We make servo drives and sell them with matched motors to builders of small handling machines, through distributors and our own web shop.
We need a flat 400 W AC servo motor with a holding brake and an encoder, for axes with little room behind the mounting plate.

1. Volume: 20,000 a year.
2. Rating: 400 W from our 200 V three-phase drive, which gives 2.6 A continuously and 8.5 A at peak. Torque 1.27 N m at 3000 rpm, peak 3.82 N m, top speed 6000 rpm.
3. Mounting: 80 mm square flange, pilot 70 h7 and 3 mm high, four 7 mm holes on a 90 mm circle. M6 cap screws are driven from behind. Plain shaft end, 14 h6 in front of the pilot, ending 30 mm from the face.
4. Room: at most 120 mm behind the mounting face and 88 mm square. On one side, connectors may reach 55 mm from the axis.
5. Mass: at most 2.2 kg.
6. Shaft load: 245 N across the shaft, 25 mm in front of the face, with 68 N along it. Calculated bearing life 20,000 hours at 3000 rpm.
7. Brake: holds 1.27 N m with the supply off, and releases at 24 V plus or minus 10%, also when hot. It only holds; the drive does the stopping.
8. Position: 131,072 counts a turn (17 bits), over the drive's port: 5 V, 0 V, one RS-485 pair and a shield.
9. Cables: our existing plugs must fit. Power: six 1 mm pins in a row at 2.7 mm, in a mouth of 16.6 x 4.2 mm. Encoder: five 0.7 mm pins, plug held by two M2 screws. No flying leads.
10. Surroundings: continuous rated duty in 40 °C air, on an aluminium plate of 250 x 250 x 6 mm. IP55 with both plugs on, except at the shaft.
11. Service: brake and encoder can be replaced without taking out the rotor.
12. Delivery: sent singly by parcel. It must work after a 0.8 m drop in its carton.

**Design reasoning**

## What the numbers ask for

Rated power is 1.27 N m x 314 rad/s = 399 W. The side load sits 32 mm in front of the front bearing's middle, and the bearings are 46.5 mm apart. The front one therefore carries 245 x 78.5 / 46.5 = 414 N and the rear one 245 x 32 / 46.5 = 169 N. Length is the tight limit: motor, brake and encoder share 120 mm.

## Spending the flange's width to save length

Torque grows with bore squared times stack length. I use a 41 mm bore and a 22 mm stack, which needs a shear stress at the gap of 1.27 / (2π x 0.0205² x 0.022) = 22 kPa.

| Choice | Taken | Alternative, and why it loses |
|---|---|---|
| Motor shape | 41 mm bore, 22 mm stack | 30 mm bore: the stack grows to 22 x (41/30)² = 41 mm, and the motor to about 128 mm |
| Stator core | star of teeth in a separate yoke ring | one-piece core: a winding needle has no lane in the 0.8 mm between coils |
| Middle housing | extruded | die-cast: 1° of draft over 35.5 mm adds 0.6 mm a side to bore away |
| Brake | spring-applied | permanent-magnet: its release current must stay in a window, but ours runs from 0.40 A (26.4 V, cold) to 0.23 A (21.6 V, 120 °C) |
| Encoder | optical | magnetic: it would sit about 20 mm behind a switched brake magnet |

From the face backward come flange (10 mm), frame (35.5), rear bracket (16), brake housing (30.5) and encoder cover (16.5), 108.5 mm in all. All four corners are grooved for the mounting screws. The groove stays 6.25 mm from each screw's axis, so a 10 mm head passes with 1.25 mm to spare. The frame's wall there is 2.75 mm.

## Twelve coils that run hot

Twelve teeth face ten banded magnets across a 0.5 mm air gap. Each tooth takes a bobbin with 72 turns of 0.5 mm wire, wound before fitting. Four coils in series make a phase of 1.8 ohms, so the winding loses 3 x 1.8 x 2.6² = 37 W cold, and about 52 W at an estimated 126 °C. The wire carries 2.6 / 0.196 = 13 A/mm², too much for coils in air. Epoxy therefore fills the spaces and leads the heat to the frame.

The stack is 0.09 mm larger than the frame's bore. At 150 °C the frame grows 0.22 mm and slips over it. With both at 100 °C the aluminium has gained 0.07 mm on the steel, which leaves 0.02 mm of grip at nominal size; the epoxy bonds the stack as well. Tolerances can use that grip up, so the hot epoxy alone must be tested at peak torque.

At 6000 rpm a 6.3 g magnet pulls outward with 0.0063 x 0.0177 x 628² = 44 N. The 0.25 mm glass-fibre band then carries about 13 MPa.

## Shaft and bearings

The front 6202 locates the shaft. Its inner ring sits between a collar and a snap ring, its outer ring between a shoulder and a screwed retainer. The rear 6001 floats against a 40 N wave washer. Bending at the snap ring's groove is 245 x 26.5 / 293 = 22 MPa, or about 66 MPa with a notch factor of 3, against about 250 MPa for C45 in rotating bending; peak torque adds only 6.5 MPa of shear.

## A brake in 22.5 mm

Six springs of 19.6 N press an armature, a friction disc and a fixed plate together. Two faces at a mean radius of 23 mm and a friction of 0.35 hold 2 x 0.35 x 118 x 0.023 = 1.9 N m. The disc slides on an 18 mm square hub. Three 5.95 mm spacers set the 0.15 mm gap and take the armature's torque. Sheet for the armature varies by nearly as much, so it must be ground to 2.8 mm, a step not planned yet. The coil draws 24 / 66 = 0.36 A.

## Seventeen bits behind the brake

A glass disc of 512 lines, each divided into 256, gives 131,072 counts. Its steel hub sits on a 1:10 taper, which centres it without play. The M3 screw presses it on with 0.6 / (0.2 x 0.003) = 1000 N, and the taper then holds by itself. The screw's hole in the hub is therefore tapped M4, with a core that the M3 screw passes: an M4 screw presses on the shaft's end and draws the hub off. At a friction of 0.15 that takes about 1000 x (0.15 - 0.05) / (0.15 + 0.05) = 500 N, half of what the hub's 1.5 mm web bears in use. A lip seal and a closed cup keep brake dust and leads away from the disc. The hub has no key, so its angle to the magnets is measured after fitting and stored on the board. At 6000 rpm 512 x 100 = 51,200 lines pass in a second. A microcontroller counts them, divides each by the sensor's sine and cosine, and keeps the angle in its flash memory; an RS-485 line driver links it to the drive.

## Pieces and processes at 20,000 a year

| Pieces | Material | Process, and what it asks |
|---|---|---|
| Flange, bracket, brake housing, cover | aluminium A380 | die-cast with draft and cored lugs; 0.6 mm of stock on the turned spigots |
| Frame | 6063-T6 | extruded with its screw ports, sawn, bored |
| Laminations | M400-50A | stamped, 44 of each kind |
| Shaft | C45 | turned, seats and taper ground |
| Rotor core, encoder hub | 11SMnPb30 | turned; flats milled on the core, M4 tapped in the hub |
| Brake yoke | S235 | turned, milled, zinc plated |
| Brake hub | C45 | square bar, turned, broached |
| Armature, brake plate, retainer | DC01 | stamped, drilled in a jig |
| Spacers | C10C | cold-headed, ends ground |
| Brake springs | spring steel | coiled |
| Friction disc | phenolic lining | pressed, linings faced |
| Bobbins, spool, encoder base, sockets | PBT-GF30 V0 | moulded; sockets moulded round their pins |
| Contact and signal pins | brass C260 | cold-headed, gilded |
| Power gasket | NBR | pressed |
| Connection board, encoder board | FR4 | etched, parts soldered on |
| Label | PET | die-cut |

Bearings, magnets, wire, code disc, photo sensor, chips, inner plugs, hot-surface sign, seals, dowels and screws are bought.

## Joints that go together one way only

Each housing joint has a spigot, an O-ring squeezed by a fifth, and a 3 mm dowel. Peak torque on one dowel alone is 3820 / 42.5 = 90 N, or 13 MPa in shear.

## Leads kept off what turns

Phase leads bow round the rear bearing's boss to a plug that is mated through a hatch in the bracket. The earth lead has its own screw on a bare spot face. Brake leads pass through a small socket in the bracket's wall. The encoder's leads have a loop, so the cover can be held aside while they are plugged in.

## Building and opening it

1. Fit wound bobbins on the teeth, push the yoke over, solder the connection board, shrink the stator into the frame and pot it.
2. Build the rotor, press it into the flange's bearing, fit the snap ring and guide the unit into the stator.
3. Fit socket, earth and washer to the bracket, close it with four M3x50 screws and mate the phase plug.
4. Stack the brake, then fit its housing.
5. Fit encoder base, code wheel and board; solder the diode's leads; store the angle; close the cover.

For service, the cover comes off first, then encoder, brake housing and brake. The brake holds the shaft while the M4 screw draws off the code wheel. The bracket keeps the rotor in place throughout.

## Check against the brief

| Need | Verdict |
|---|---|
| 1 Volume | not shown yet: the processes suit it, but cycle times for winding and fitting 240,000 bobbins a year must be worked out |
| 2 Torque | to be tested: estimated 1.32 and 3.9 N m when hot, margins of only 4% and 2%; if short, the stack must grow into the 11.5 mm of length left |
| 2 Top speed | to be tested: an estimated 98 V at 3000 rpm becomes 196 V at 6000, so little torque is left there; fewer turns would cost torque, so please confirm before release that your drive can weaken the field |
| 3 Mounting | met: 80 mm square, pilot 70 h7 x 3 mm, four 7 mm holes on 90 mm, plain shaft 14 h6 to 30 mm, M6 heads clear by 1.25 mm |
| 4 Room | met: 108.5 of 120 mm long, 80 of 88 mm square, encoder socket 50 of 55 mm from the axis; to be tested with its plug, which may add only 5 mm |
| 5 Mass | met: 1.9 of 2.2 kg |
| 6 Shaft load and life | met for fatigue: with the washer's 40 N added, the 6202 carries an equivalent 447 N, and (7650/447)³ million turns is about 28,000 h against 20,000; grease life to be tested |
| 7 Holding | met by calculation at a friction of 0.35, 1.9 against 1.27 N m; lost below about 0.24 once the lining has worn, so its lowest friction must be measured, also hot, before release |
| 7 Release | to be tested: estimated pull 265 N across the new gap at 120 °C and 21.6 V, against 118 N of springs |
| 8 Position | not yet met, and to be tested: 131,072 counts by calculation, but the microcontroller's program, which must speak your drive's protocol, isn't written yet; accuracy is open too |
| 9 Cables | met in pin sizes (1 and 0.7 mm), power pitch (2.7 mm) and mouth (16.6 x 4.2 mm), with no flying leads; fit of both plugs to be tested |
| 10 Heat | not yet met: the brake's plug and socket are rated to 105 °C, beside a coil that may reach 120 °C; the rest is to be tested: estimated 126 °C in the winding and 96 °C at the encoder board |
| 10 IP55 | to be tested |
| 11 Service | to be tested: the order allows it, and the hub's M4 thread draws it off with about 500 N, but the diode must be unsoldered from the encoder board, and the hub must leave its taper unharmed; its angle must then be measured again |
| 12 Drop | to be tested: the power socket is flush, but the encoder socket stands 10 mm proud, so the carton must bear on the body |

Four weak spots remain. The inner plugs run near their ratings: the encoder's is rated to 105 °C, only 9 K above the estimate; the phase plug to 130 °C, 4 K above the winding's; and the brake's to 105 °C, beside a coil that may reach 120 °C, so it must be tested. I can't count on that test: before release, brake plug and socket must become a pair rated to 130 °C, which may need a larger bay in the yoke. That pair is still to be chosen and the bay fitted to it; the model has the 105 °C pair. The new rating is only 10 K above the coil's estimate, so the pair's temperature at 26.4 V is still to be measured. So are the other two plugs' at rated load; they need higher ratings if the estimates prove low. The NBR gasket, which must give way to FKM before release, sits near its limit in a housing at about 100 °C. That also burns a hand, and the losses must leave through this surface, so a 25 mm hot-surface sign stands above the label, and the manual must ask for a guard that lets air through wherever the motor is within reach. A potted stator can't be rewound. The shaft has no oil seal, so it shouldn't face a wet gearbox.

design.py (build123d, millimetres) builds the pieces and their assembly, and ends with product, the parts list, where each made piece names the folder of its shop programs. Its other words: bodies: what moves as one, the first standing still; joins: how the copies of a body hold; joints: a tree, each at 0 in the pose drawn; after: joints that move first; stops: copies that meet at the end of a range; springs: their two ends; cables: drawn only; order: each copy with the way it comes from, and how far; show: about six seconds of the product at work; stands: false if it is held, hung or bolted down; mounted: what a wall, door or bench holds; in_place: wound, tied or threaded where it sits; carries: the load of its use; yearly: how many are made in a year; spec: the ratings, loads, sizes and flows of such a product; drives: what moves each axis; tools: tool points with their payload. Part 1 of 3:

FILE: design.py
"""Flat AC servo motor: 400 W, 200 V, 80 mm flange, with holding brake and 17-bit encoder.

Pieces are built with z along the shaft, pointing to the rear, and y up. Housings and shaft have
their origin in the mounting face; lengths named _Z run backward from it.
"""

import functools
import math

from build123d import *


# Body
HALF = 40  # axis to each flat
ARM = 25.5  # half width of each flat
GROOVE_R = 6.5  # corner grooves, which clear the mounting bolts
NOTCH_R = 4  # notches round the heads of tie and cover screws
FRAME_EDGE_R, REAR_EDGE_R, END_EDGE_R = 1.5, 2.2, 0.8
TIE_STEP = 0.45  # the bracket steps in where the tie screws bear
FRAME_Z, BRACKET_Z, TIE_SEAT_Z, HOUSING_Z, COVER_Z, COVER_SEAT_Z, END_Z = 10, 45.5, 55, 61.5, 92, 101.5, 108.5
SCREW_R = 42.5  # circle of the tie and cover screws
TIE_ANGLES, COVER_ANGLES = (30, 120, 210, 300), (60, 150, 240, 330)
PORT_D = 3.6  # the frame's screw ports are extruded, and so have the coarse clearance of ISO 273
STOCK = 0.6  # machining stock on die castings
DRAFT, CORE_DRAFT = 1, 3
ROOT_R, FLOOR_R = 0.8, 0.5  # fillets at the foot of ribs and bosses, and in cored pockets
WIDE_POCKET = [(35.9, 11, 1.2), (38.2, 11, 1.2), (38.2, 23, 1.5), (30.2, 23, 1.2), (33.6, 17.2)]  # cores out a lug without a screw
DEEP_POCKET = [(34.4, 15.5, 1.6), (38.1, 15.5, 1.6), (38.1, 23, 1.6), (30.2, 23, 1.6)]  # a deep one
SCREW_POCKETS = ([(35.9, 11, 1.2), (38.2, 11, 1.2), (38.2, 17.4, 1.2), (33.5, 17.4, 1.2)],
                 [(32.2, 19.2, 1), (33.8, 19.2, 1), (33.8, 23.2, 1), (29.4, 23.2, 1)])  # on both sides of a screw
CLEAR = {2: 2.4, 2.5: 2.9, 3: 3.4}  # clearance holes by thread
PITCH = {2: 0.4, 2.5: 0.45, 3: 0.5}
POINT = 0.5 / math.tan(math.radians(70))  # height of a 140 degree drill point, for each mm of diameter

# Spigots, each with an O-ring of 1 mm cord
BORE_D, FRONT_BORE_D = 72, 71
SPIGOT_L, SPIGOT_WALL, SPIGOT_PLAY = 3, 2.2, 0.05
RING_CORD, RING_GROOVE_W, RING_GROOVE_DEEP, RING_LAND = 1, 1.3, 0.8, 0.7
LEAD = 0.4  # lead-in chamfers
EDGE = 0.2  # broken edges

# A dowel to ISO 2338 on the screws' circle clocks each joint; it is pressed in by half its length
DOWEL_D, DOWEL_L, DOWEL_PLAY, DOWEL_DRILL = 3, 8, 0.1, 5.5
DOWEL_ANGLES = {FRAME_Z: 240, BRACKET_Z: 240, HOUSING_Z: 240, COVER_Z: 300}

# Mounting face to IEC 60072: pilot 70 h7, four holes on PCD 90, shaft 14 h6 x 30
FLANGE_T, FLANGE_CORNER_R = 8, 6
FLANGE_BREAK = 0.3  # chamfer on the face's outline, the ring groove's rim and the mouths of the holes
STEP_HALF, STEP_ARM = 39.7, 24.5  # the seat of the frame, behind the flange
PILOT_D, PILOT_H = 70, 3
BOLT_R, BOLT_HOLE_D, BOLT_ANGLES = 45, 7, (45, 135, 225, 315)
FACE_GROOVE_R = (18.5, 24)
BOSS_FACE_Z, BOSS_RING_D, BOSS_RING_DEEP, SHAFT_HOLE_D = -2, 29, 0.3, 20
RETAINER_R, RETAINER_ANGLES, RETAINER_SEAT_Z, RETAINER_SINK_D = 21.25, (90, 210, 330), 2.5, 5

# Bearings 6202 and 6001 (bore, outside, width, inner ring's outside)
FRONT_BEARING, REAR_BEARING = (15, 35, 11, 21.4), (12, 28, 8, 17.1)
FRONT_BEARING_Z, REAR_BEARING_Z = 1.5, 49.5
BEARING_FIT, SEAT_PLAY = 0.004, 0.012  # on the shaft, and the middle of H7 in the housings
RETAINER_Z = FRONT_BEARING_Z + FRONT_BEARING[2]
RETAINER_OD, RETAINER_ID, RETAINER_T = 48, 30, 2
FRONT_BOSS_Z = RETAINER_Z - 0.3  # the narrowest outer ring still stands 0.13 proud, and the retainer clamps it with screws at 0.12 N m
CIRCLIP_ROOM_D, CIRCLIP_ROOM_Z = 30, 0
WAVE_OD, WAVE_ID, WAVE_T, WAVE_HIGH = 27.6, 23, 0.3, 1.4
WALL_Z = REAR_BEARING_Z + REAR_BEARING[2] + WAVE_HIGH  # front of the bracket's wall
BRACKET_HOLE_D, BRACKET_BOSS_Z, BOSS_D = 21, 54, 7
REAR_BOSS_Z = 48.8  # the bearing's boss ends 0.6 from the potting, so that no lead can reach the shaft
SPOT_BOSS_D, SPOT_D, SPOT_Z = 6, 6.5, 54.4  # bosses that are spot-faced and kept free of paint

# Stator: 12 teeth of 72 turns of 0.5 mm wire, 4 in series to a phase, in star
TEETH, SHEET, SHEETS = 12, 0.5, 44
STACK_Z, STACK_L = 19, SHEET * SHEETS
STACK_MID_Z = STACK_Z + STACK_L / 2
STATOR_FIT, STATOR_BORE_D = 0.09, 41  # the frame is shrunk on hot
KEY_NOTCH_D, KEY_NOTCH_R, KEY_NOTCH_ANGLE = 2, 36.4, 60  # takes the key of the shrinking fixture, which clocks the stack to the frame's flats
TOOTH_W, SHOE_R, SHOE_W, BRIDGE_T, BRIDGE_W, YOKE_R = 5.5, 21.8, 7.4, 0.5, 3, 32
DOVETAIL_NECK, DOVETAIL_W, DOVETAIL_DEEP, DOVETAIL_PLAY, LAMINATION_R = 3.2, 4.6, 1.5, 0.03, 0.25
BOBBIN_WALL, BOBBIN_PLAY, BOBBIN_DRAFT = 0.9, 0.2, 0.5
BOBBIN_ROOT_R, BOBBIN_WINDOW_R = BOBBIN_WALL / 2, 0.3  # between tube and cheeks, and in the window, where it clears the tooth's corners
BOBBIN_INNER, BOBBIN_OUTER = (11.4, 28.6), (15.4, 32)  # width and length of the two cheeks
# A coil's room holds 76 turns over grade 2 enamel (0.566), in seven layers; resin fills the 0.8 mm between two coils
COIL_GAP, COIL_BUILD, WIRE_D, WRAP_L = 0.4, 3.55, 0.5, 1.2
TERMINAL_D, TERMINAL_L, TERMINAL_SUNK, TERMINAL_R, TERMINAL_SPAN = 0.8, 5.5, 2, 21.5, 5.5  # two pins in each bobbin take the coil's ends and locate the board
TERMINAL_BLOCK, TERMINAL_GRIP = (7.6, 2.8, 1.5), 0.05
BOARD_T, STATOR_BOARD_T, BOARD_SKIN = 1.6, 1.2, 0.1  # the skin is copper and mask
STATOR_BOARD_Z, STATOR_BOARD_OD, STATOR_BOARD_ID, COIL_HOLE_D = STACK_MID_Z + BOBBIN_OUTER[1] / 2 + BOARD_SKIN, 64, 36, 1.1
PHASE_R, PHASE_ANGLE, PHASE_PITCH, PHASE_HOLE_D = 27, 255, 3.5, 1.2  # the header on the board
PHASE_SIZE, PHASE_NOSE, PHASE_PLUG_L, PHASE_LEAD_Z = (11, 6, 5.4), (9.6, 4.5, 3.8), 7, 55
HATCH_R, HATCH_SIZE = 26, (17, 9.5)  # in the bracket's wall, to mate the phase plug; the brake's yoke covers it
POTTING_R, POTTING_Z, POTTING_SKIN, POTTING_ROOM = 33.1, 48.2, 0.4, 0.5  # it buries the board and all joints, and stands clear of retainer and spigots

# Rotor: 10 poles, 0.5 mm air gap; when hot it gives 1.32 N m at 2.6 A and 3.9 N m at 8.5 A, each within 2%
POLES, CORE_AF, CORE_BORE_D, CORE_FIT = 10, 31.5, 16, 0.03
MAGNET_W, MAGNET_R, ROTOR_D = 10, 19.75, 40

# Shaft
SHAFT_D, TIP_Z, TIP_CHAMFER, SHOULDER_Z = 14, -30, 0.5, -3
CENTRE_D = 2.5
COLLAR_D, WAIST_D, RELIEF_D, RELIEF_Z, HUB_SEAT_D, TAIL_D = 19, 15, 11.8, 58.5, 10, 8
HUB_Z, HUB_L, HUB_AF, HUB_CORNER_D, HUB_PLAY = 73.7, 8, 18, 23, 0.02  # a square hub
TAIL_Z, TAIL_END_Z, TAIL_THREAD, TAIL_DRILL = 83.6, 97, 7, 9
TAPER_Z, TAPER = 91, 0.1  # a ground taper of 1:10 centres the encoder's hub without play
SNAP_RING = (14.4, 1.75, 3)  # SW 15, without lugs, so that it passes the flange's bore: groove, width, gap
CIRCLIP = (9.6, 3.3, 1.8, 1.5, 3, 2.4)  # DIN 471 10: groove, lug, back, hole, lug width, gap
CIRCLIP_T, CIRCLIP_SLOT = 1, 1.1
KEY_W, KEY_L, KEY_SHAFT_DEEP, KEY_HUB_DEEP = 3, 6, 1.8, 1.4  # DIN 6885 A

# Brake: springs of 118 N on two faces of mean radius 23 hold 1.9 N m at a friction of 0.35, and the rated 1.27 down to 0.24.
# At 120 C and 21.6 V the coil pulls 265 N across the new gap, and still frees the disc when it has worn to 0.25
BRAKE_D, BRAKE_R, BRAKE_GAP, BRAKE_PLAY = 64, 28, 0.15, 0.2
SPACER_ANGLES, MOUNT_ANGLES, SPRING_ANGLES = (30, 150, 270), (15, 195), range(0, 360, 60)
YOKE_L, YOKE_ID, POCKET_R, POCKET_DEEP = 14, 24, (18, 24.5), 11
YOKE_THREAD, YOKE_DRILL, MOUNT_SINK_D, MOUNT_SUNK = 8.7, 10.5, 5, 3
PLATE_T, PLATE_ID, PLATE_HEAD_D, PLATE_HEAD_SUNK = 2.5, 40, 5.6, 0.15
PLATE_SINK_D = PLATE_HEAD_D + 2 * PLATE_HEAD_SUNK
DISC_D, LINING_ID, DISC_T, DISC_RELIEF, DISC_PLAY, DISC_CORNER_R = 50, 42, 3, 0.3, 0.06, 1.5
ARMATURE_T, GUIDE_PLAY = 2.8, 0.2
SPACER_D, SPACER_BORE_D, SPACER_L = 5, 2.7, DISC_T + ARMATURE_T + BRAKE_GAP
POLE_Z = HOUSING_Z + YOKE_L  # the yoke's back lies on the bracket
ARMATURE_Z, PLATE_Z = POLE_Z + BRAKE_GAP, POLE_Z + SPACER_L
DISC_Z = ARMATURE_Z + ARMATURE_T
SCREW_GUIDE_D, SCREW_SLOT_W = 3.6, 4  # the yoke guides the housing screws, which pass slots in plate and armature
SPRING_OD, SPRING_WIRE, SPRING_COILS, SPRING_FREE = 4.2, 0.7, 8, 11.9
SPRING_POCKET_D, SPRING_POCKET_DEEP = 4.5, 9
SPRING_L = SPRING_POCKET_DEEP + BRAKE_GAP
SPOOL_L, SPOOL_WALL, SPOOL_PLAY, SPOOL_DRAFT = 10.8, 1, 0.1, 0.75
SPOOL_ROOT_R = SPOOL_WALL / 2
SPOOL_TAB_W, SPOOL_TAB_L = 2.4, 1  # clocks the spool in the yoke's slot, over the leads; the gate's stub stands free on its tip
BAY_W, BAY_FLOOR, BAY_R = 19, 25.7, 2  # a bay in the yoke's rim holds the brake's plug
LEAD_ANGLE, LEAD_SLOT_W, LEAD_SLOT_DEEP = 98, 3, 5
COUPLER_AT, COUPLER_SIZE, COUPLER_NOSE, COUPLER_SHANK = (4.5, 28.3), (4.6, 6, 4), (3.4, 3, 2.8), (4.5, 2.6, 3.5)
EARTH_R, EARTH_ANGLE, EARTH_WASHER = 24, 340, (6, 3.2, 0.4)
TAG_D, TAG_T, TAG_REACH, TAG_BARREL, TAG_ANGLE = 6, 0.8, 11, (3.2, 1.6, 5), 95  # DIN 46234

# Brake housing and cover, inside
HOUSING_WALL_Z, FLOOR_Z, COVER_WALL = 86, 89, 2.5
HOUSING_DRAFT, ROOM_R, REGISTER_L = 0.8, 35.3, 3.6
HOUSING_ANGLES = (45, 135, 225, 315)  # of its screws, on the brake's circle
HOUSING_BOSS_Z, HOUSING_BOSS_W = 84.4, 12  # bosses carry the screws' pull into the wall
COVER_THREAD, COVER_DRILL = 7.5, 9
SEAL_D, SEAL_W, SEAL_Z, SEAL_BOSS_D, SEAL_HOLE_D = 15, 3, 84.6, 21, 12

# Encoder: 512 lines, each divided into 256, an index and three commutation tracks
BASE_OD, BASE_ID, BASE_T, BASE_WALL, BASE_PILOT_H, BASE_PLAY = 50, 9.6, 1.5, 1.5, 1.2, 0.06
POST_R, POST_ANGLES, POST_D = 21.5, (30, 150, 270), 5.2
PEG_D, PEG_H, PEG_ANGLES, PEG_PLAY = 1.4, 1.3, (180, 320), 0.1  # two pegs locate the board
TRACK_R, TRACK_ANGLE = 14.5, 210
LED_D, LED_RIM_D, LED_Z, LED_L, LED_BOSS_D, LED_BOSS_Z, LED_SLOT_W = 4.7, 5.4, 92, 3, 8.2, 95.5, 3.4
LED_WIRE_D, LED_HOLE_D, LED_PITCH, LED_LEAD_R = 0.45, 0.7, 2.54, 20
CODE_HUB_Z, CODE_HUB_L, CODE_WEB, CODE_FLANGE_D, CODE_SEAT_D = 91.5, 7.5, 1.5, 16, 10
CODE_Z, CODE_OD, CODE_T, CODE_PLAY = 97, 34, 1, 0.1  # the play is the room to centre the disc's tracks
SENSOR_W, SENSOR_T, MASK_T = 4, 0.9, 0.7  # the mask stands 0.9 off the disc
CONTROLLER, LINE_DRIVER, REGULATOR = (5, 0.6, 15, 315), (3, 0.9, 15, 80), (2, 0.75, 15, 285)  # width, height, radius and angle on the board's back
ENCODER_BOARD_Z, ENCODER_BOARD_D, ENCODER_BOARD_HOLE_D, POST_HOLE_D = 100.5, 54, 8, 2.2
HEADER_AT, HEADER_SIZE = (-11, 18), (7, 4.25, 2.9)
PLUG_NOSE, PLUG_L, PLUG_GRIP, PLUG_KEY = (5.4, 3, 1.9), 2.5, 0.03, (0.8, 0.25)

# Power socket, flush in the bracket's top; it goes in from inside, and two screws hold its ears. Heights are above the axis
POWER_Z, POWER_PINS, POWER_PITCH = 50.5, 6, 2.7
POWER_MOUTH, POWER_WINDOW, WINDOW_R, POWER_PLAY = (16.6, 4.2), (19.4, 6.2), 2.5, 0.1
POWER_TOP, POWER_FLOOR, POWER_GASKET, POWER_NECK, POWER_FOOT = 39.9, 36.2, 34.8, 33.3, 29  # depths
WINDOW_LEAD, WINDOW_LEAD_ANGLE = (31.8, 34.3), 30  # leads the gasket in
POWER_BODY, EAR_AT, EAR_D = (16.6, 3.6), (12.5, 26.8), 5.4
CREEP_POCKET = (1, 2.6, 0.6)  # between two pins, makes 2.9 mm of creepage
LATCH_WINDOW, LATCH_X, LATCH_HEIGHT = (2.4, 1.2), 5.4, 38  # take the plug's two latches
EARTH_PIN, EARTH_AHEAD = 3, 0.6  # the earth pin makes first and breaks last

# Crimp pins: diameter and length of the pin; diameter, start and end of the collar; diameter and end of the barrel; its bore and depth
POWER_PIN = (1, 2.9, 1.8, -1.7, -2.2, 1.5, -5, 1, 2.4)
SIGNAL_PIN = (0.7, 2.9, 1.4, -0.8, -1.2, 1.1, -3.2, 0.6, 1.6)
POWER_LEAD_D, BRAKE_LEAD_D, SIGNAL_LEAD_D = 1.2, 1, 0.7

# Encoder socket on the cover; its own x points to the rear and its z up
SOCKET_Z, SOCKET_X, SOCKET_SEAT, SOCKET_PAD_W = 99.5, -14, 39.4, 19
SOCKET_BASE, SOCKET_BASE_H, SOCKET_EDGE_R, SOCKET_H, SOCKET_FLOOR = (15, 18), 4.6, 0.6, 10.6, 6
SHROUD = [(-7.3, 8.4, 2.2), (-7.3, 3.4, 2.2), (-2.4, 3.4, 0.4), (-2.4, -8, 0.6), (6.6, -8, 2.2), (6.6, -3, 0.9), (5.2, -3, 0.4), (5.2, 3.4, 0.6), (1.4, 3.4, 0.4), (1.4, 8.4, 0.6)]
MOUTH = [(-1.4, 7.2), (-1.4, -6.8), (1.6, -6.8), (1.6, -2.8), (4.2, -2.8), (4.2, 2.4), (0.4, 2.4), (0.4, 7.2)]
INSERT_AT, INSERT_D, INSERT_L = ((-4.8, 5.9), (4.1, -5.5)), 3, 4
SOCKET_SCREWS, SOCKET_SCREW_H, SOCKET_SINK_D = ((-4.5, -5.5), (4.3, 5.7)), 3, 4.1
SOCKET_THREAD, SOCKET_DRILL, SOCKET_HOLE_D, SOCKET_HOLE_DEEP = 3.6, 4.4, 6.5, 11
SOCKET_PINS = ((-0.3, -2), (-0.3, 0), (-0.3, 2), (1.7, -1), (1.7, 1))
SOCKET_LUG, SOCKET_POCKET = 120, [(33.8, 16.6, 1.1), (33.8, 23.4, 1.1), (28.9, 23.4, 1.1)]  # the lug under it is cored below its screw
SOCKET_RING_D, SOCKET_ROOM_H = 8, 2

LABEL_SIZE, LABEL_R, LABEL_T, LABEL_Z, LABEL_Y = (35, 21), 1.5, 0.1, 30, -12
SIGN_W, SIGN_Y = 25, 1  # the hot-surface sign, a triangle above the label

UP = (Align.CENTER, Align.CENTER, Align.MIN)


def polar(r, angle):
    return r * math.cos(math.radians(angle)), r * math.sin(math.radians(angle))


def circle_of(r, angles, z=0):
    return [(*polar(r, a), z) for a in angles]


def lean(depth, angle):
    return depth * math.tan(math.radians(angle))


def corners(points):
    """For each corner (x, y) or (x, y, radius) of a closed outline: the point, its radius and the unit ways to both neighbours."""
    spots = [Vector(p[0], p[1]) for p in points]
    return [(b, p[2] if len(p) > 2 else 0, (a - b).normalized(), (c - b).normalized()) for p, a, b, c in zip(points, spots[-1:] + spots, spots, spots[1:] + spots[:1])]


def rounded(points):
    """Each corner as its point, or as start, middle and end of its arc."""
    result = []
    for spot, radius, back, ahead in corners(points):
        half = math.radians(back.get_angle(ahead)) / 2
        reach, rise = radius / math.tan(half), radius / math.sin(half) - radius
        result.append([spot + back * reach, spot + (back + ahead).normalized() * rise, spot + ahead * reach] if radius else [spot])
    return result


def shape(points):
    """A flat outline through (x, y) or (x, y, corner radius)."""
    bends, edges = rounded(points), []
    for bend, following in zip(bends, bends[1:] + bends[:1]):
        if len(bend) == 3:
            edges.append(Edge.make_three_point_arc(*bend))
        if (bend[-1] - following[0]).length > 1e-6:
            edges.append(Edge.make_line(bend[-1], following[0]))
    face = Face(Wire(edges))
    return face if face.normal_at().Z > 0 else -face


def drafted(points, z0, z1, angle):
    """Two sections to loft: an anticlockwise outline at z0, and the same at z1, drawn in by the draft angle."""
    inset, moved = lean(abs(z1 - z0), angle), []
    for spot, radius, back, ahead in corners(points):
        side = math.copysign(1, ahead.cross(back).Z)  # +1 at an outside corner
        spot += (back + ahead).normalized() * (side * inset / math.sin(math.radians(back.get_angle(ahead)) / 2))
        moved.append((spot.X, spot.Y, radius and radius - side * inset))
    return [Pos(0, 0, z0) * shape(points), Pos(0, 0, z1) * shape(moved)]


def section(points):
    """A half section through (r, z) or (r, z, corner radius), to revolve about z."""
    return Plane.XZ * shape(points)


def bore_section(profile):
    """The room inside a bored profile."""
    return section([(0, profile[0][1]), *profile, (0, profile[-1][1])])


def blind_thread(d, thread, drill):
    """Half section of a tapped hole that goes down from z = 0."""
    core = (d - PITCH[d]) / 2
    return section([(0, 0), (d / 2, 0), (d / 2, -thread), (core, -thread), (core, -drill), (0, -drill - 2 * core * POINT)])


def dowel_hole(z, way, play=0):
    """The dowel's hole in the joint face at z; way is +1 if it runs to the rear."""
    r = (DOWEL_D + play) / 2
    with BuildPart() as hole:
        revolve(bore_section([(r, z), (r, z + way * DOWEL_DRILL), (r / 10, z + way * (DOWEL_DRILL + lean(0.9 * r, 31)))]), Axis.Z)
    return Pos(polar(SCREW_R, DOWEL_ANGLES[z])) * hole.part


def but(angles, angle):
    return [a for a in angles if a != angle]


def body_corners(half, arm, edge, notched=()):
    """The body's outline: a square with grooved corners, notched at the screws of these angles."""
    points, far, near = [], *polar(SCREW_R, 30)
    for turn in range(0, 360, 90):
        corner = [(half, arm, edge), (arm, arm, GROOVE_R), (arm, half, edge)]
        if turn + 30 in notched:
            corner[:1] = [(half, near - NOTCH_R, edge), (far - NOTCH_R, near - NOTCH_R, NOTCH_R), (far - NOTCH_R, arm, 0.9)]
        c, s = polar(1, turn)
        points += [(x * c - y * s, x * s + y * c, r) for x, y, r in corner]
    return points


def lug_pockets(outlines, angles, z0, z1, draft=CORE_DRAFT):
    """Cores that run from z0 to z1 in the lugs at those screw angles."""
    with BuildPart() as cores:
        for points in outlines:
            for angle in angles:
                placed = [(y, x, *r) for x, y, *r in points[::-1]] if angle % 90 > 45 else points
                loft([Rot(0, 0, angle - angle % 90) * face for face in drafted(placed, z0, z1, draft)], ruled=True)
        fillet(cores.edges().group_by(Axis.Z)[0 if z1 < z0 else -1], FLOOR_R)
    return cores.part


def spigot_profile(bore, z, way):
    """From the tip to the shoulder at z; way is +1 if the spigot points to the rear."""
    r = (bore - SPIGOT_PLAY) / 2
    return [(r - EDGE, z + way * SPIGOT_L), (r, z + way * (SPIGOT_L - 2 * EDGE)), (r, z)]


def spigot_cut(bore, z, way):
    """What is turned off a cast spigot and its shoulder, with the O-ring's groove."""
    tip, edge, root = spigot_profile(bore, z, way)
    floor, inner, over = bore / 2 - RING_GROOVE_DEEP, bore / 2 - SPIGOT_WALL - 1, tip[1] + way * 2
    z0, z1 = z + way * RING_LAND, z + way * (RING_LAND + RING_GROOVE_W)
    return section([(inner, over), (inner, tip[1]), tip, edge, (root[0], z1), (floor, z1), (floor, z0), (root[0], z0), root, (2 * HALF, z), (2 * HALF, over)])


def cast_spigot(bore, z, way):
    """A spigot as cast, with its stock and a fillet at its foot."""
    r, foot, tip = bore / 2 + STOCK, z + way * STOCK, z + way * (SPIGOT_L + STOCK)
    return section([(0, z), (r + 0.8, z), (r + 0.8, foot), (r + 0.2, foot, FLOOR_R), (r, tip), (0, tip)])


def register_profile(z):
    """The bore that takes a spigot, from its mouth at z."""
    return [(BORE_D / 2 + LEAD, z), (BORE_D / 2, z + LEAD), (BORE_D / 2, z + REGISTER_L, 0.4), (ROOM_R - 1, z + REGISTER_L)]


def register_cut(z):
    return section([(0, z - 2), (2 * HALF, z - 2), (2 * HALF, z), *register_profile(z), (0, z + REGISTER_L)])


def ring_z(z, way):
    return z + way * (RING_LAND + RING_GROOVE_W / 2)


# Housings

PILOT_PROFILE = [(PILOT_D / 2 - LEAD, -PILOT_H), (PILOT_D / 2, LEAD - PILOT_H), (PILOT_D / 2, 0, 0.4)]
FRONT_SEAT_PROFILE = [(FRONT_BEARING[1] / 2 + LEAD, FRONT_BOSS_Z), (FRONT_BEARING[1] / 2, FRONT_BOSS_Z - LEAD), (FRONT_BEARING[1] / 2, FRONT_BEARING_Z), (CIRCLIP_ROOM_D / 2 - 1, FRONT_BEARING_Z)]
FRONT_BOSS_R = RETAINER_R + BOSS_D / 2 + 1.5
REAR_SEAT_PROFILE = [(REAR_BEARING[1] / 2 + LEAD, REAR_BOSS_Z), (REAR_BEARING[1] / 2, REAR_BOSS_Z + LEAD), (REAR_BEARING[1] / 2, WALL_Z), (BRACKET_HOLE_D / 2 - 1, WALL_Z)]
SEAL_PROFILE = [(SEAL_D / 2 + LEAD, HOUSING_BOSS_Z), (SEAL_D / 2, HOUSING_BOSS_Z + LEAD), (SEAL_D / 2, SEAL_Z + SEAL_W), (SEAL_HOLE_D / 2, SEAL_Z + SEAL_W), (SEAL_HOLE_D / 2, FLOOR_Z + 0.3)]
FRAME_PROFILE = [(BORE_D / 2 + LEAD, BRACKET_Z), (BORE_D / 2, BRACKET_Z - LEAD), (BORE_D / 2, STACK_Z), (FRONT_BORE_D / 2, STACK_Z), (FRONT_BORE_D / 2, FRAME_Z + LEAD), (FRONT_BORE_D / 2 + LEAD, FRAME_Z)]
FRAME_PORTS = circle_of(SCREW_R, but(TIE_ANGLES + COVER_ANGLES, DOWEL_ANGLES[FRAME_Z]))  # four take the tie screws, three even out the wall


@functools.cache
def flange_casting():
    front, rear, rim = -PILOT_H - STOCK, FRAME_Z + SPIGOT_L + STOCK, FRONT_BORE_D / 2 - SPIGOT_WALL
    boss, seat, (inner, outer) = FRONT_BOSS_Z + STOCK, FRONT_BEARING[1] / 2 - STOCK, FACE_GROOVE_R
    ring, ring_z = BOSS_RING_D / 2, BOSS_FACE_Z + BOSS_RING_DEEP
    with BuildPart() as flange:
        with BuildSketch(Plane.XY.offset(-STOCK)):
            RectangleRounded(2 * HALF, 2 * HALF, FLANGE_CORNER_R)
        extrude(amount=FLANGE_T + STOCK, taper=1.5 * DRAFT)
        loft(drafted(body_corners(STEP_HALF, STEP_ARM, FRAME_EDGE_R), FLANGE_T, FRAME_Z + STOCK, CORE_DRAFT), ruled=True)
        revolve(cast_spigot(FRONT_BORE_D, FRAME_Z, 1), Axis.Z)
        revolve(cast_spigot(PILOT_D, 0, -1), Axis.Z)
        # Ring groove and bearing boss in the pilot
        revolve(section([(0, front), (outer + 0.1 + FLANGE_BREAK + STOCK, front), (outer + 0.1, FLANGE_BREAK - PILOT_H), (outer - 0.1, 0, 0.8), (inner + 0.1, 0, 0.8),
                         (inner - 0.1, BOSS_FACE_Z, 0.5), (ring + 0.1, BOSS_FACE_Z), (ring, ring_z), (0, ring_z)]), Axis.Z, mode=Mode.SUBTRACT)
        # Room for the coil ends, with ribs and screw bosses
        revolve(section([(rim + 0.1, rear), (rim - 0.6, 1, 1.5), (outer + 3.5, 1, 1.5), (outer + 2, 3.5, 1.5), (seat + 4.4, 3.5, 1.5),
                         (seat + 3.9, boss), (0, boss), (0, rear)]), Axis.Z, mode=Mode.SUBTRACT)
        with BuildSketch(Plane.XY.offset(boss)):
            with Locations(circle_of(RETAINER_R, RETAINER_ANGLES)):
                Circle(BOSS_D / 2)
        extrude(amount=1 - boss, taper=-CORE_DRAFT)
        fillet([edge for edge in flange.edges(Select.NEW) if edge.center().Z < boss - EDGE], ROOT_R)
        with BuildSketch(Plane.XY.offset(FLANGE_T)):
            with PolarLocations(27, 6):
                Rectangle(14, 2)
        extrude(amount=0.5 - FLANGE_T, taper=-CORE_DRAFT)
        fillet(flange.edges(Select.NEW), ROOT_R)
        revolve(bore_section([(seat + 0.2, boss), (seat - 0.2, FRONT_BEARING_Z + STOCK, 0.8), (CIRCLIP_ROOM_D / 2 + 0.1, FRONT_BEARING_Z + STOCK), (CIRCLIP_ROOM_D / 2 - 0.1, CIRCLIP_ROOM_Z, 0.8),
                              (SHAFT_HOLE_D / 2 + 0.1, CIRCLIP_ROOM_Z), (SHAFT_HOLE_D / 2, -STOCK), (SHAFT_HOLE_D / 2 + 0.1, ring_z)]), Axis.Z, mode=Mode.SUBTRACT)
        with BuildSketch(Plane.XY.offset(-STOCK)):
            with Locations(circle_of(BOLT_R, BOLT_ANGLES)):
                Circle(BOLT_HOLE_D / 2 - 0.7)
        extrude(amount=FLANGE_T + STOCK, taper=-CORE_DRAFT, mode=Mode.SUBTRACT)
        with BuildSketch(Plane.XY.offset(FLANGE_T)):
            with Locations(circle_of(BOLT_R, BOLT_ANGLES)):
                Circle(BOLT_HOLE_D / 2 + FLANGE_BREAK)
        extrude(amount=-1, taper=45, mode=Mode.SUBTRACT)
        add(lug_pockets(SCREW_POCKETS, (*TIE_ANGLES, DOWEL_ANGLES[FRAME_Z]), FRAME_Z + STOCK, 3), mode=Mode.SUBTRACT)
        add(lug_pockets([WIDE_POCKET], but(COVER_ANGLES, DOWEL_ANGLES[FRAME_Z]), FRAME_Z + STOCK, 2.5), mode=Mode.SUBTRACT)
    return flange.part


def make_front_flange():
    with BuildPart() as flange:
        add(flange_casting())
        revolve(section([(0, -PILOT_H - 2), (0, -PILOT_H), *PILOT_PROFILE, (2 * HALF, 0), (2 * HALF, -PILOT_H - 2)]), Axis.Z, mode=Mode.SUBTRACT)
        revolve(spigot_cut(FRONT_BORE_D, FRAME_Z, 1), Axis.Z, mode=Mode.SUBTRACT)
        revolve(bore_section([(FRONT_BOSS_R, FRONT_BOSS_Z + 2), (FRONT_BOSS_R, FRONT_BOSS_Z), *FRONT_SEAT_PROFILE]), Axis.Z, mode=Mode.SUBTRACT)
        with Locations(circle_of(BOLT_R, BOLT_ANGLES)):
            Hole(BOLT_HOLE_D / 2)
        with Locations(circle_of(SCREW_R, TIE_ANGLES)):
            Hole(3 / 2)  # M3
        chamfer([edge for edge in flange.edges().filter_by_position(Axis.Z, -0.01, 0.01) if (edge @ 0).length > PILOT_D / 2 + 1], FLANGE_BREAK)
        with Locations(circle_of(RETAINER_R, RETAINER_ANGLES, -PILOT_H)):
            Hole(CLEAR[2] / 2)
            Cylinder(RETAINER_SINK_D / 2, PILOT_H + RETAINER_SEAT_Z, align=UP, mode=Mode.SUBTRACT)
        add(dowel_hole(FRAME_Z, -1, DOWEL_PLAY), mode=Mode.SUBTRACT)
    return flange.part


def make_frame():
    with BuildPart() as frame:
        extrude(Pos(0, 0, FRAME_Z) * shape(body_corners(HALF, ARM, FRAME_EDGE_R)), BRACKET_Z - FRAME_Z)
        revolve(bore_section(FRAME_PROFILE), Axis.Z, mode=Mode.SUBTRACT)
        with Locations(FRAME_PORTS):
            Hole(PORT_D / 2)
        add([dowel_hole(FRAME_Z, 1), dowel_hole(BRACKET_Z, -1)], mode=Mode.SUBTRACT)
    return frame.part


EAR_SPOTS, EARTH_SPOT = [(side * EAR_AT[0], EAR_AT[1], 0) for side in (-1, 1)], (*polar(EARTH_R, EARTH_ANGLE), 0)
BRACKET_TAPS = {2: EAR_SPOTS, 2.5: circle_of(BRAKE_R, MOUNT_ANGLES), 3: [*circle_of(BRAKE_R, HOUSING_ANGLES), EARTH_SPOT]}
WINDOW_PLANE = Plane((0, 0, POWER_Z), x_dir=(1, 0, 0), z_dir=(0, 1, 0))


@functools.cache
def bracket_casting():
    parting, front, rear = BRACKET_Z - STOCK, BRACKET_Z - SPIGOT_L - STOCK, HOUSING_Z + SPIGOT_L + STOCK
    rim, seat, boss = BORE_D / 2 - SPIGOT_WALL, REAR_BEARING[1] / 2 - STOCK, REAR_BOSS_Z
    with BuildPart() as bracket:
        loft(drafted(body_corners(HALF, ARM, FRAME_EDGE_R), parting, TIE_SEAT_Z, DRAFT), ruled=True)
        loft(drafted(body_corners(HALF - TIE_STEP, ARM - TIE_STEP, FRAME_EDGE_R, TIE_ANGLES), TIE_SEAT_Z, HOUSING_Z + STOCK, 1.5 * DRAFT), ruled=True)
        revolve(cast_spigot(BORE_D, BRACKET_Z, -1), Axis.Z)
        revolve(cast_spigot(BORE_D, HOUSING_Z, 1), Axis.Z)
        # Room for the leads, bearing boss and screw bosses
        revolve(section([(0, front), (rim + 0.3, front), (rim - 0.4, WALL_Z - STOCK, 1), (seat + 4.2, WALL_Z - STOCK, 1), (seat + 3.7, boss), (seat + 0.2, boss),
                         (seat - 0.2, WALL_Z - STOCK, 0.8), (BRACKET_HOLE_D / 2 + 0.3, WALL_Z - STOCK), (BRACKET_HOLE_D / 2, HOUSING_Z + STOCK),
                         (rim - 0.1, HOUSING_Z + STOCK, FLOOR_R), (rim + 0.1, rear), (0, rear)]), Axis.Z, mode=Mode.SUBTRACT)
        with BuildSketch(Plane.XY.offset(BRACKET_BOSS_Z)):
            for spots, size in ((circle_of(BRAKE_R, MOUNT_ANGLES + HOUSING_ANGLES), BOSS_D), (EAR_SPOTS, SPOT_BOSS_D)):
                for x, y, _ in spots:
                    with Locations(Location((x, y), math.degrees(math.atan2(y, x)))):
                        Circle(size / 2)
                        Rectangle(rim + 0.5 - math.hypot(x, y), size, align=(Align.MIN, Align.CENTER))
            with Locations(EARTH_SPOT):
                Circle(SPOT_BOSS_D / 2)
        extrude(amount=WALL_Z - BRACKET_BOSS_Z, taper=-CORE_DRAFT)
        fillet(bracket.edges(Select.NEW), ROOT_R)
        with BuildSketch(Plane.XY.offset(HOUSING_Z + STOCK)):
            with Locations(Location(polar(HATCH_R, PHASE_ANGLE), PHASE_ANGLE + 90)):
                SlotOverall(*HATCH_SIZE)
        extrude(amount=BRACKET_BOSS_Z - HOUSING_Z, taper=-CORE_DRAFT, mode=Mode.SUBTRACT)
        add(lug_pockets(SCREW_POCKETS, (*TIE_ANGLES, DOWEL_ANGLES[BRACKET_Z]), parting, TIE_SEAT_Z - 2.5), mode=Mode.SUBTRACT)
        add(lug_pockets([WIDE_POCKET], but(COVER_ANGLES, DOWEL_ANGLES[BRACKET_Z]), parting, HOUSING_Z - 3, 2.5), mode=Mode.SUBTRACT)
    return bracket.part


BRAKE_SEAT_R = (BRAKE_D + BRAKE_PLAY) / 2  # the recess centres the brake
WINDOW_FLARE = lean(WINDOW_LEAD[1] - WINDOW_LEAD[0], WINDOW_LEAD_ANGLE)


def window_corners(inset=0):
    width, length = POWER_WINDOW
    return [(x * (width / 2 - inset), y * (length / 2 - inset), WINDOW_R - inset) for x, y in ((1, -1), (1, 1), (-1, 1), (-1, -1))]


def make_rear_bracket():
    with BuildPart() as bracket:
        add(bracket_casting())
        revolve(spigot_cut(BORE_D, BRACKET_Z, -1), Axis.Z, mode=Mode.SUBTRACT)
        revolve(spigot_cut(BORE_D, HOUSING_Z, 1), Axis.Z, mode=Mode.SUBTRACT)
        revolve(bore_section(REAR_SEAT_PROFILE), Axis.Z, mode=Mode.SUBTRACT)
        revolve(bore_section([(BRAKE_SEAT_R, HOUSING_Z + 1), (BRAKE_SEAT_R, HOUSING_Z, EDGE), (BRACKET_HOLE_D / 2, HOUSING_Z)]), Axis.Z, mode=Mode.SUBTRACT)
        with Locations(circle_of(SCREW_R, TIE_ANGLES)):
            Hole(CLEAR[3] / 2)
        for thread, spots in BRACKET_TAPS.items():
            with Locations(spots):
                Hole(thread / 2)
        with Locations(COUPLER_AT):
            Hole(COUPLER_SHANK[0] / 2)
        with Locations([(x, y, BRACKET_BOSS_Z - 1) for x, y, _ in (*EAR_SPOTS, EARTH_SPOT)]):
            Cylinder(SPOT_D / 2, SPOT_Z - BRACKET_BOSS_Z + 1, align=UP, mode=Mode.SUBTRACT)
        levels = ((WINDOW_LEAD[0], -WINDOW_FLARE), (WINDOW_LEAD[1], 0), (HALF + 1, 0))
        loft([WINDOW_PLANE.offset(height) * shape(window_corners(inset)) for height, inset in levels], ruled=True, mode=Mode.SUBTRACT)
        add([dowel_hole(BRACKET_Z, 1, DOWEL_PLAY), dowel_hole(HOUSING_Z, -1)], mode=Mode.SUBTRACT)
    return bracket.part


@functools.cache
def housing_casting():
    parting, rear, rim = HOUSING_Z - STOCK, COVER_Z + SPIGOT_L + STOCK, BORE_D / 2 - SPIGOT_WALL
    seat, hole, boss = SEAL_D / 2 - STOCK, SEAL_HOLE_D / 2 - STOCK, SEAL_BOSS_D / 2
    with BuildPart() as housing:
        loft(drafted(body_corners(HALF, ARM, REAR_EDGE_R), parting, COVER_Z + STOCK, HOUSING_DRAFT), ruled=True)
        revolve(cast_spigot(BORE_D, COVER_Z, 1), Axis.Z)
        # Brake room, seal boss and encoder room
        revolve(section([(0, parting), (ROOM_R, parting), (ROOM_R - lean(HOUSING_WALL_Z - parting, 2), HOUSING_WALL_Z, 1.5), (boss + 0.2, HOUSING_WALL_Z, 0.8), (boss, HOUSING_BOSS_Z),
                         (seat + 0.15, HOUSING_BOSS_Z), (seat - 0.15, SEAL_Z + SEAL_W - STOCK, 0.8), (hole + 0.1, SEAL_Z + SEAL_W - STOCK), (hole - 0.1, FLOOR_Z),
                         (rim - 0.1, FLOOR_Z, 0.8), (rim + 0.3, rear), (0, rear)]), Axis.Z, mode=Mode.SUBTRACT)
        with BuildSketch(Plane.XY.offset(HOUSING_BOSS_Z)):
            with PolarLocations(BRAKE_R + 2, len(HOUSING_ANGLES), HOUSING_ANGLES[0]):
                RectangleRounded(HOUSING_BOSS_W, HOUSING_BOSS_W, 1)
        extrude(amount=HOUSING_WALL_Z + 1 - HOUSING_BOSS_Z, taper=-CORE_DRAFT)
        fillet(housing.edges(Select.NEW), ROOT_R)
        front_dowel, rear_dowel = DOWEL_ANGLES[HOUSING_Z], DOWEL_ANGLES[COVER_Z]
        add(lug_pockets([DEEP_POCKET], but(TIE_ANGLES, rear_dowel), COVER_Z + STOCK, HOUSING_Z + REGISTER_L, 2), mode=Mode.SUBTRACT)
        add(lug_pockets([DEEP_POCKET], (*but(COVER_ANGLES, front_dowel), rear_dowel), parting, COVER_Z - COVER_DRILL - 2.5, 2.2), mode=Mode.SUBTRACT)
        add(lug_pockets(SCREW_POCKETS, (*but(COVER_ANGLES, front_dowel), rear_dowel), COVER_Z + STOCK, COVER_Z - COVER_THREAD), mode=Mode.SUBTRACT)
        middle = (HOUSING_Z + COVER_Z) / 2
        for mouth, floor in ((parting, middle - 2), (COVER_Z + STOCK, middle + 2)):  # the lug with a dowel and a screw is cored from both ends
            add(lug_pockets(SCREW_POCKETS, [front_dowel], mouth, floor, 2), mode=Mode.SUBTRACT)
    return housing.part


def make_brake_housing():
    with BuildPart() as housing:
        add(housing_casting())
        revolve(register_cut(HOUSING_Z), Axis.Z, mode=Mode.SUBTRACT)
        revolve(spigot_cut(BORE_D, COVER_Z, 1), Axis.Z, mode=Mode.SUBTRACT)
        revolve(bore_section(SEAL_PROFILE), Axis.Z, mode=Mode.SUBTRACT)
        with Locations(circle_of(BRAKE_R, HOUSING_ANGLES)):
            Hole(CLEAR[3] / 2)
        with Locations(circle_of(POST_R, POST_ANGLES)):
            Hole(2 / 2)  # M2
        tapped = revolve(blind_thread(3, COVER_THREAD, COVER_DRILL), Axis.Z, mode=Mode.PRIVATE)
        with Locations(circle_of(SCREW_R, COVER_ANGLES, COVER_Z)):
            add(tapped, mode=Mode.SUBTRACT)
        add([dowel_hole(HOUSING_Z, 1, DOWEL_PLAY), dowel_hole(COVER_Z, -1)], mode=Mode.SUBTRACT)
    return housing.part


SOCKET_PLANE = Plane((SOCKET_X, SOCKET_SEAT, SOCKET_Z), x_dir=(0, 0, 1), z_dir=(0, 1, 0))


@functools.cache
def cover_casting():
    parting, ceiling = COVER_Z - STOCK, END_Z - COVER_WALL
    with BuildPart() as cover:
        loft(drafted(body_corners(HALF, ARM, REAR_EDGE_R), parting, END_Z, DRAFT), ruled=True)
        fillet(cover.edges().group_by(Axis.Z)[-1], END_EDGE_R)
        # Notches for the screw heads
        with BuildSketch(Plane.XY.offset(COVER_SEAT_Z)):
            for angle in COVER_ANGLES:
                x, y = polar(SCREW_R, angle)
                with Locations((x + math.copysign(NOTCH_R, x), y + math.copysign(NOTCH_R, y))):
                    RectangleRounded(4 * NOTCH_R, 4 * NOTCH_R, NOTCH_R)
        extrude(amount=END_Z - COVER_SEAT_Z, taper=-2 * DRAFT, mode=Mode.SUBTRACT)
        revolve(section([(0, parting), (ROOM_R, parting), (ROOM_R - lean(ceiling - parting, 2.5), ceiling, 1.5), (0, ceiling)]), Axis.Z, mode=Mode.SUBTRACT)
        add(lug_pockets([DEEP_POCKET], but(but(TIE_ANGLES, SOCKET_LUG), DOWEL_ANGLES[COVER_Z]), parting, ceiling), mode=Mode.SUBTRACT)
        add(lug_pockets(SCREW_POCKETS, COVER_ANGLES, parting, COVER_SEAT_Z - 2.5), mode=Mode.SUBTRACT)
        add(lug_pockets(SCREW_POCKETS, [DOWEL_ANGLES[COVER_Z]], parting, ceiling - 1, 2), mode=Mode.SUBTRACT)
        add(lug_pockets([SOCKET_POCKET], [SOCKET_LUG], parting, ceiling, 2.5), mode=Mode.SUBTRACT)
    return cover.part


def make_encoder_cover():
    with BuildPart() as cover:
        add(cover_casting())
        revolve(register_cut(COVER_Z), Axis.Z, mode=Mode.SUBTRACT)
        with Locations(circle_of(SCREW_R, COVER_ANGLES)):
            Hole(CLEAR[3] / 2)
        tapped = revolve(blind_thread(2, SOCKET_THREAD, SOCKET_DRILL), Axis.Z, mode=Mode.PRIVATE)
        with Locations(SOCKET_PLANE):
            Box(2 * SOCKET_BASE[0], SOCKET_PAD_W, 2, align=UP, mode=Mode.SUBTRACT)
            Hole(SOCKET_HOLE_D / 2, SOCKET_HOLE_DEEP)
            with Locations(*SOCKET_SCREWS):
                add(tapped, mode=Mode.SUBTRACT)
        add(dowel_hole(COVER_Z, 1, DOWEL_PLAY), mode=Mode.SUBTRACT)
    return cover.part


def make_label():
    with BuildPart() as label:
        with BuildSketch():
            RectangleRounded(*LABEL_SIZE, LABEL_R)
        extrude(amount=LABEL_T)
    return label.part


def make_hot_sign():
    with BuildPart() as sign:
        extrude(shape([(-SIGN_W / 2, 0, 1), (SIGN_W / 2, 0, 1), (0, SIGN_W * math.sqrt(3) / 2, 1)]), LABEL_T)
    return sign.part


def make_bearing_retainer():
    with BuildPart() as retainer:
        with BuildSketch():
            Circle(RETAINER_OD / 2)
            Circle(RETAINER_ID / 2, mode=Mode.SUBTRACT)
        extrude(amount=RETAINER_T)
        with Locations(circle_of(RETAINER_R, RETAINER_ANGLES)):
            Hole(2 / 2)  # M2
    return retainer.part


# Stator

SLOT_ANGLE = 360 / TEETH


def each_tooth(half):
    """Mirrors a half outline about the tooth's middle and repeats it round the stator."""
    whole = [(x, -y, *r) for x, y, *r in half[::-1]] + half
    turns = [polar(1, k * SLOT_ANGLE) for k in range(TEETH)]
    return [(x * c - y * s, x * s + y * c, *r) for c, s in turns for x, y, *r in whole]


def tooth_corners():
    (x, y), (c, s) = polar(STATOR_BORE_D / 2 + BRIDGE_T, SLOT_ANGLE / 2), polar(BRIDGE_W / 2, SLOT_ANGLE / 2)
    return each_tooth([(YOKE_R + DOVETAIL_DEEP, DOVETAIL_W / 2, LAMINATION_R), (YOKE_R, DOVETAIL_NECK / 2, LAMINATION_R), (YOKE_R, TOOTH_W / 2, LAMINATION_R),
                       (SHOE_R, TOOTH_W / 2), (SHOE_R, SHOE_W / 2, LAMINATION_R), (x + s, y - c, LAMINATION_R)])


def yoke_corners():
    half = [(YOKE_R + DOVETAIL_DEEP + DOVETAIL_PLAY, DOVETAIL_W / 2 + 1.5 * DOVETAIL_PLAY, LAMINATION_R), (YOKE_R, DOVETAIL_NECK / 2 + DOVETAIL_PLAY, LAMINATION_R)]
    corner = [(*polar(YOKE_R / math.cos(math.radians(SLOT_ANGLE / 2)), (k + 0.5) * SLOT_ANGLE), LAMINATION_R) for k in range(TEETH)]
    slots = each_tooth(half)
    return [p for k in range(TEETH) for p in (*slots[4 * k:4 * k + 4], corner[k])]


def make_tooth_lamination():
    with BuildPart() as lamination:
        extrude(shape(tooth_corners()), SHEET)
        Hole(STATOR_BORE_D / 2)
    return lamination.part


def make_yoke_lamination():
    with BuildPart() as lamination:
        Cylinder((BORE_D + STATOR_FIT) / 2, SHEET, align=UP)
        extrude(shape(yoke_corners()), SHEET, mode=Mode.SUBTRACT)
        with Locations(polar(KEY_NOTCH_R, KEY_NOTCH_ANGLE)):
            Hole(KEY_NOTCH_D / 2)
    return lamination.part


# A bobbin and its coil have z along their tooth, from the shoe outward, and y along the stack
BOBBIN_H = YOKE_R - SHOE_R - BOBBIN_PLAY
BOBBIN_WINDOW = (TOOTH_W + BOBBIN_PLAY, STACK_L + 2 * BOBBIN_PLAY)
BOBBIN_TUBE, BOBBIN_TUBE_R = tuple(size + 2 * BOBBIN_WALL for size in BOBBIN_WINDOW), BOBBIN_WINDOW_R + BOBBIN_WALL
TERMINAL_Y = BOBBIN_INNER[1] / 2
TERMINAL_SEATS = [Location(Plane((x, TERMINAL_Y - TERMINAL_SUNK, TERMINAL_R - SHOE_R), x_dir=(1, 0, 0), z_dir=(0, 1, 0))) for x in (-TERMINAL_SPAN / 2, TERMINAL_SPAN / 2)]


def bobbin_window():
    with BuildPart() as window:
        with BuildSketch():
            RectangleRounded(*BOBBIN_WINDOW, BOBBIN_WINDOW_R)
        extrude(amount=BOBBIN_H, taper=-BOBBIN_DRAFT)
    return window.part


def bobbin_cheeks():
    with BuildPart() as cheeks:
        for size, z in ((BOBBIN_INNER, 0), (BOBBIN_OUTER, BOBBIN_H - BOBBIN_WALL)):
            with BuildSketch(Plane.XY.offset(z)):
                RectangleRounded(*size, 2)
            extrude(amount=BOBBIN_WALL)
        with Locations((0, TERMINAL_Y, 0)):
            Box(*TERMINAL_BLOCK, align=(Align.CENTER, Align.MAX, Align.MAX))
    return cheeks.part


def make_bobbin():
    thin, (width, length) = lean(BOBBIN_OUTER[0] / 2, BOBBIN_DRAFT), BOBBIN_TUBE
    nose, side = lean(width / 2, DRAFT), BOBBIN_OUTER[0] / 2
    with BuildPart() as bobbin:
        add(bobbin_cheeks())
        split(bisect_by=Plane.YZ)
        # The cheeks thin toward their sides, where the two jaws of the mould draw off
        extrude(section([(0, BOBBIN_WALL), (side, BOBBIN_WALL - thin), (side, BOBBIN_H - BOBBIN_WALL + thin), (0, BOBBIN_H - BOBBIN_WALL)]), BOBBIN_OUTER[1], both=True, mode=Mode.SUBTRACT)
        extrude(shape([(0, length / 2 + nose), (0, -length / 2 - nose), (width / 2, -length / 2, BOBBIN_TUBE_R), (width / 2, length / 2, BOBBIN_TUBE_R)]), BOBBIN_H)
        fillet(bobbin.edges(Select.NEW).filter_by_position(Axis.X, EDGE, side).filter_by_position(Axis.Z, EDGE, BOBBIN_H - EDGE), BOBBIN_ROOT_R)
        mirror(about=Plane.YZ)
        add(bobbin_window(), mode=Mode.SUBTRACT)
        with Locations(TERMINAL_SEATS):
            Cylinder((TERMINAL_D - TERMINAL_GRIP) / 2, TERMINAL_L, align=UP, mode=Mode.SUBTRACT)
    return bobbin.part


def make_terminal_pin():
    with BuildPart() as pin:
        revolve(bore_section([(TERMINAL_D / 2, 0), (TERMINAL_D / 2, TERMINAL_L - EDGE), (TERMINAL_D / 2 - EDGE, TERMINAL_L)]), Axis.Z)
    return pin.part


COIL_INSIDE = (BOBBIN_TUBE[0], BOBBIN_TUBE[1] + 2 * lean(BOBBIN_TUBE[0] / 2, DRAFT))


def winding():
    """A coil's outside, with its two ends, which are wrapped round the pins."""
    width, length = COIL_INSIDE
    full = (COIL_BUILD + COIL_GAP + width / 2) / lean(1, SLOT_ANGLE / 2) - SHOE_R  # up to here the winding fills its half of the slot
    with BuildPart() as coil:
        for z in (BOBBIN_WALL, full, BOBBIN_H - BOBBIN_WALL):
            build = COIL_BUILD - lean(max(full - z, 0), SLOT_ANGLE / 2)
            with BuildSketch(Plane.XY.offset(z)):
                RectangleRounded(width + 2 * build, length + 2 * build, build + BOBBIN_TUBE_R)
        loft(ruled=True)
        with Locations([seat * Pos(0, 0, TERMINAL_SUNK + BOARD_SKIN) for seat in TERMINAL_SEATS]):
            Cylinder(TERMINAL_D / 2 + WIRE_D, WRAP_L, align=UP)
        with BuildSketch(Plane((0, TERMINAL_Y + WIRE_D, TERMINAL_R - SHOE_R))):
            with GridLocations(TERMINAL_SPAN, 0, 2, 1):
                Circle(WIRE_D / 2)
        extrude(amount=full)
    return coil.part


def make_stator_coil():
    with BuildPart() as coil:
        add(winding())
        with BuildSketch():
            RectangleRounded(*COIL_INSIDE, BOBBIN_TUBE_R)
        extrude(amount=BOBBIN_H, mode=Mode.SUBTRACT)
        fillet(coil.edges(Select.NEW), BOBBIN_ROOT_R)
        with Locations(TERMINAL_SEATS):
            Cylinder(TERMINAL_D / 2 + 0.02, TERMINAL_L, align=UP, mode=Mode.SUBTRACT)
    return coil.part

TOOTH_SEATS = [Rot(0, 0, k * SLOT_ANGLE) * Location(Plane((SHOE_R, 0, STACK_MID_Z), x_dir=(0, 1, 0), z_dir=(1, 0, 0))) for k in range(TEETH)]
STATOR_BOARD_TOP_Z = STATOR_BOARD_Z + STATOR_BOARD_T
PHASE_PLACE = Location(Plane((*polar(PHASE_R + PHASE_SIZE[2] / 2, PHASE_ANGLE), STATOR_BOARD_TOP_Z + PHASE_SIZE[1] / 2), x_dir=(*polar(1, PHASE_ANGLE - 90), 0), z_dir=(*polar(-1, PHASE_ANGLE), 0)))


def make_stator_potting():
    """Insulates coils and board, leads their heat to the frame, and bonds the stack in it."""
    # The resin also runs into slot mouths, dovetails and up to the board's faces
    bore, front_wall, rear_wall = STATOR_BORE_D / 2, FRONT_BORE_D / 2 - 0.02, BORE_D / 2 - 0.02
    hollow, crest = RETAINER_Z + RETAINER_T + POTTING_SKIN, FRAME_Z + SPIGOT_L + POTTING_ROOM
    end, collar, lip = STACK_Z + STACK_L, BRACKET_Z - SPIGOT_L - POTTING_ROOM, STATOR_BOARD_ID / 2 - POTTING_SKIN
    wound_tooth = bobbin_cheeks() + winding() + [seat * make_terminal_pin() for seat in TERMINAL_SEATS]
    with BuildPart() as potting:
        revolve(section([(bore, STACK_Z), (bore, hollow), (RETAINER_OD / 2 + 0.3, hollow), (RETAINER_OD / 2 + 4, crest), (front_wall, crest), (front_wall, STACK_Z)]), Axis.Z)
        with BuildSketch(Plane.XY.offset(STACK_Z)):
            for across, mode in ((SHOE_R + BOBBIN_H, Mode.ADD), (SHOE_R, Mode.SUBTRACT)):
                RegularPolygon(across, TEETH, major_radius=False, rotation=SLOT_ANGLE / 2, mode=mode)
        extrude(amount=STACK_L)
        revolve(section([(bore, end), (rear_wall, end), (rear_wall, collar), (POTTING_R + 0.2, collar), (POTTING_R, POTTING_Z), (lip, POTTING_Z), (lip, STATOR_BOARD_Z - 0.8)]), Axis.Z)
        with Locations(TOOTH_SEATS):
            add(wound_tooth, mode=Mode.SUBTRACT)
        with BuildSketch(Plane.XY.offset(STATOR_BOARD_Z - BOARD_SKIN)):
            Circle(STATOR_BOARD_OD / 2 + 0.02)
            Circle(STATOR_BOARD_ID / 2 - 0.02, mode=Mode.SUBTRACT)
        extrude(amount=STATOR_BOARD_T + 2 * BOARD_SKIN, mode=Mode.SUBTRACT)
        with Locations(PHASE_PLACE):
            Box(*PHASE_SIZE, align=UP, mode=Mode.SUBTRACT)
    return potting.part


COIL_PADS = each_tooth([(TERMINAL_R, TERMINAL_SPAN / 2)])  # start and end of each coil
PHASE_PADS = [tuple((Rot(0, 0, PHASE_ANGLE) * Pos(PHASE_R, k * PHASE_PITCH)).position)[:2] for k in (-1, 0, 1)]  # U, V, W


def make_connection_board():
    with BuildPart() as board:
        with BuildSketch():
            Circle(STATOR_BOARD_OD / 2)
            Circle(STATOR_BOARD_ID / 2, mode=Mode.SUBTRACT)
            with Locations(COIL_PADS):
                Circle(COIL_HOLE_D / 2, mode=Mode.SUBTRACT)
            with Locations(PHASE_PADS):
                Circle(PHASE_HOLE_D / 2, mode=Mode.SUBTRACT)
        extrude(amount=STATOR_BOARD_T)
    return board.part


# Rotor

def shaft_steps():
    """Diameter, start and end of each step, up to the taper."""
    diameters = [SHAFT_D, FRONT_BEARING[0] + BEARING_FIT, COLLAR_D, CORE_BORE_D + CORE_FIT, WAIST_D, REAR_BEARING[0] + BEARING_FIT, RELIEF_D, HUB_SEAT_D - HUB_PLAY, TAIL_D]
    ends = [TIP_Z, SHOULDER_Z, RETAINER_Z, STACK_Z, STACK_Z + STACK_L, REAR_BEARING_Z, RELIEF_Z, HUB_Z, TAIL_Z, TAPER_Z]
    return list(zip(diameters, ends, ends[1:]))


def on_taper(z):
    return (TAIL_D - TAPER * (z - TAPER_Z)) / 2, z


def shaft_profile():
    """From the tip to the tail, with a lead-in on each step."""
    points = []
    for d, start, end in shaft_steps():
        lead = TIP_CHAMFER if d == SHAFT_D else EDGE
        points += [(d / 2 - lead, start), (d / 2, start + lead)] if start <= RETAINER_Z else [(d / 2, start)]
        if end == RELIEF_Z:
            points += [(d / 2, end - LEAD)]
        else:
            points += [(d / 2, end - lead), (d / 2 - lead, end)] if STACK_Z <= end < TAPER_Z else [(d / 2, end)]
    r, z = on_taper(TAIL_END_Z - LEAD)
    return [*points, (r, z), (r - LEAD, TAIL_END_Z)]


SHAFT_GROOVES = [(SNAP_RING[0], FRONT_BEARING_Z - CIRCLIP_SLOT), (CIRCLIP[0], HUB_Z + HUB_L)]  # diameter and start
TAIL_CENTRE_D = 3.6
KEY_Z, KEY_FLOOR = HUB_Z + HUB_L / 2, HUB_SEAT_D / 2 - KEY_SHAFT_DEEP
KEY_PLANE = Plane((KEY_FLOOR, 0, KEY_Z), x_dir=(0, 0, 1), z_dir=(1, 0, 0))
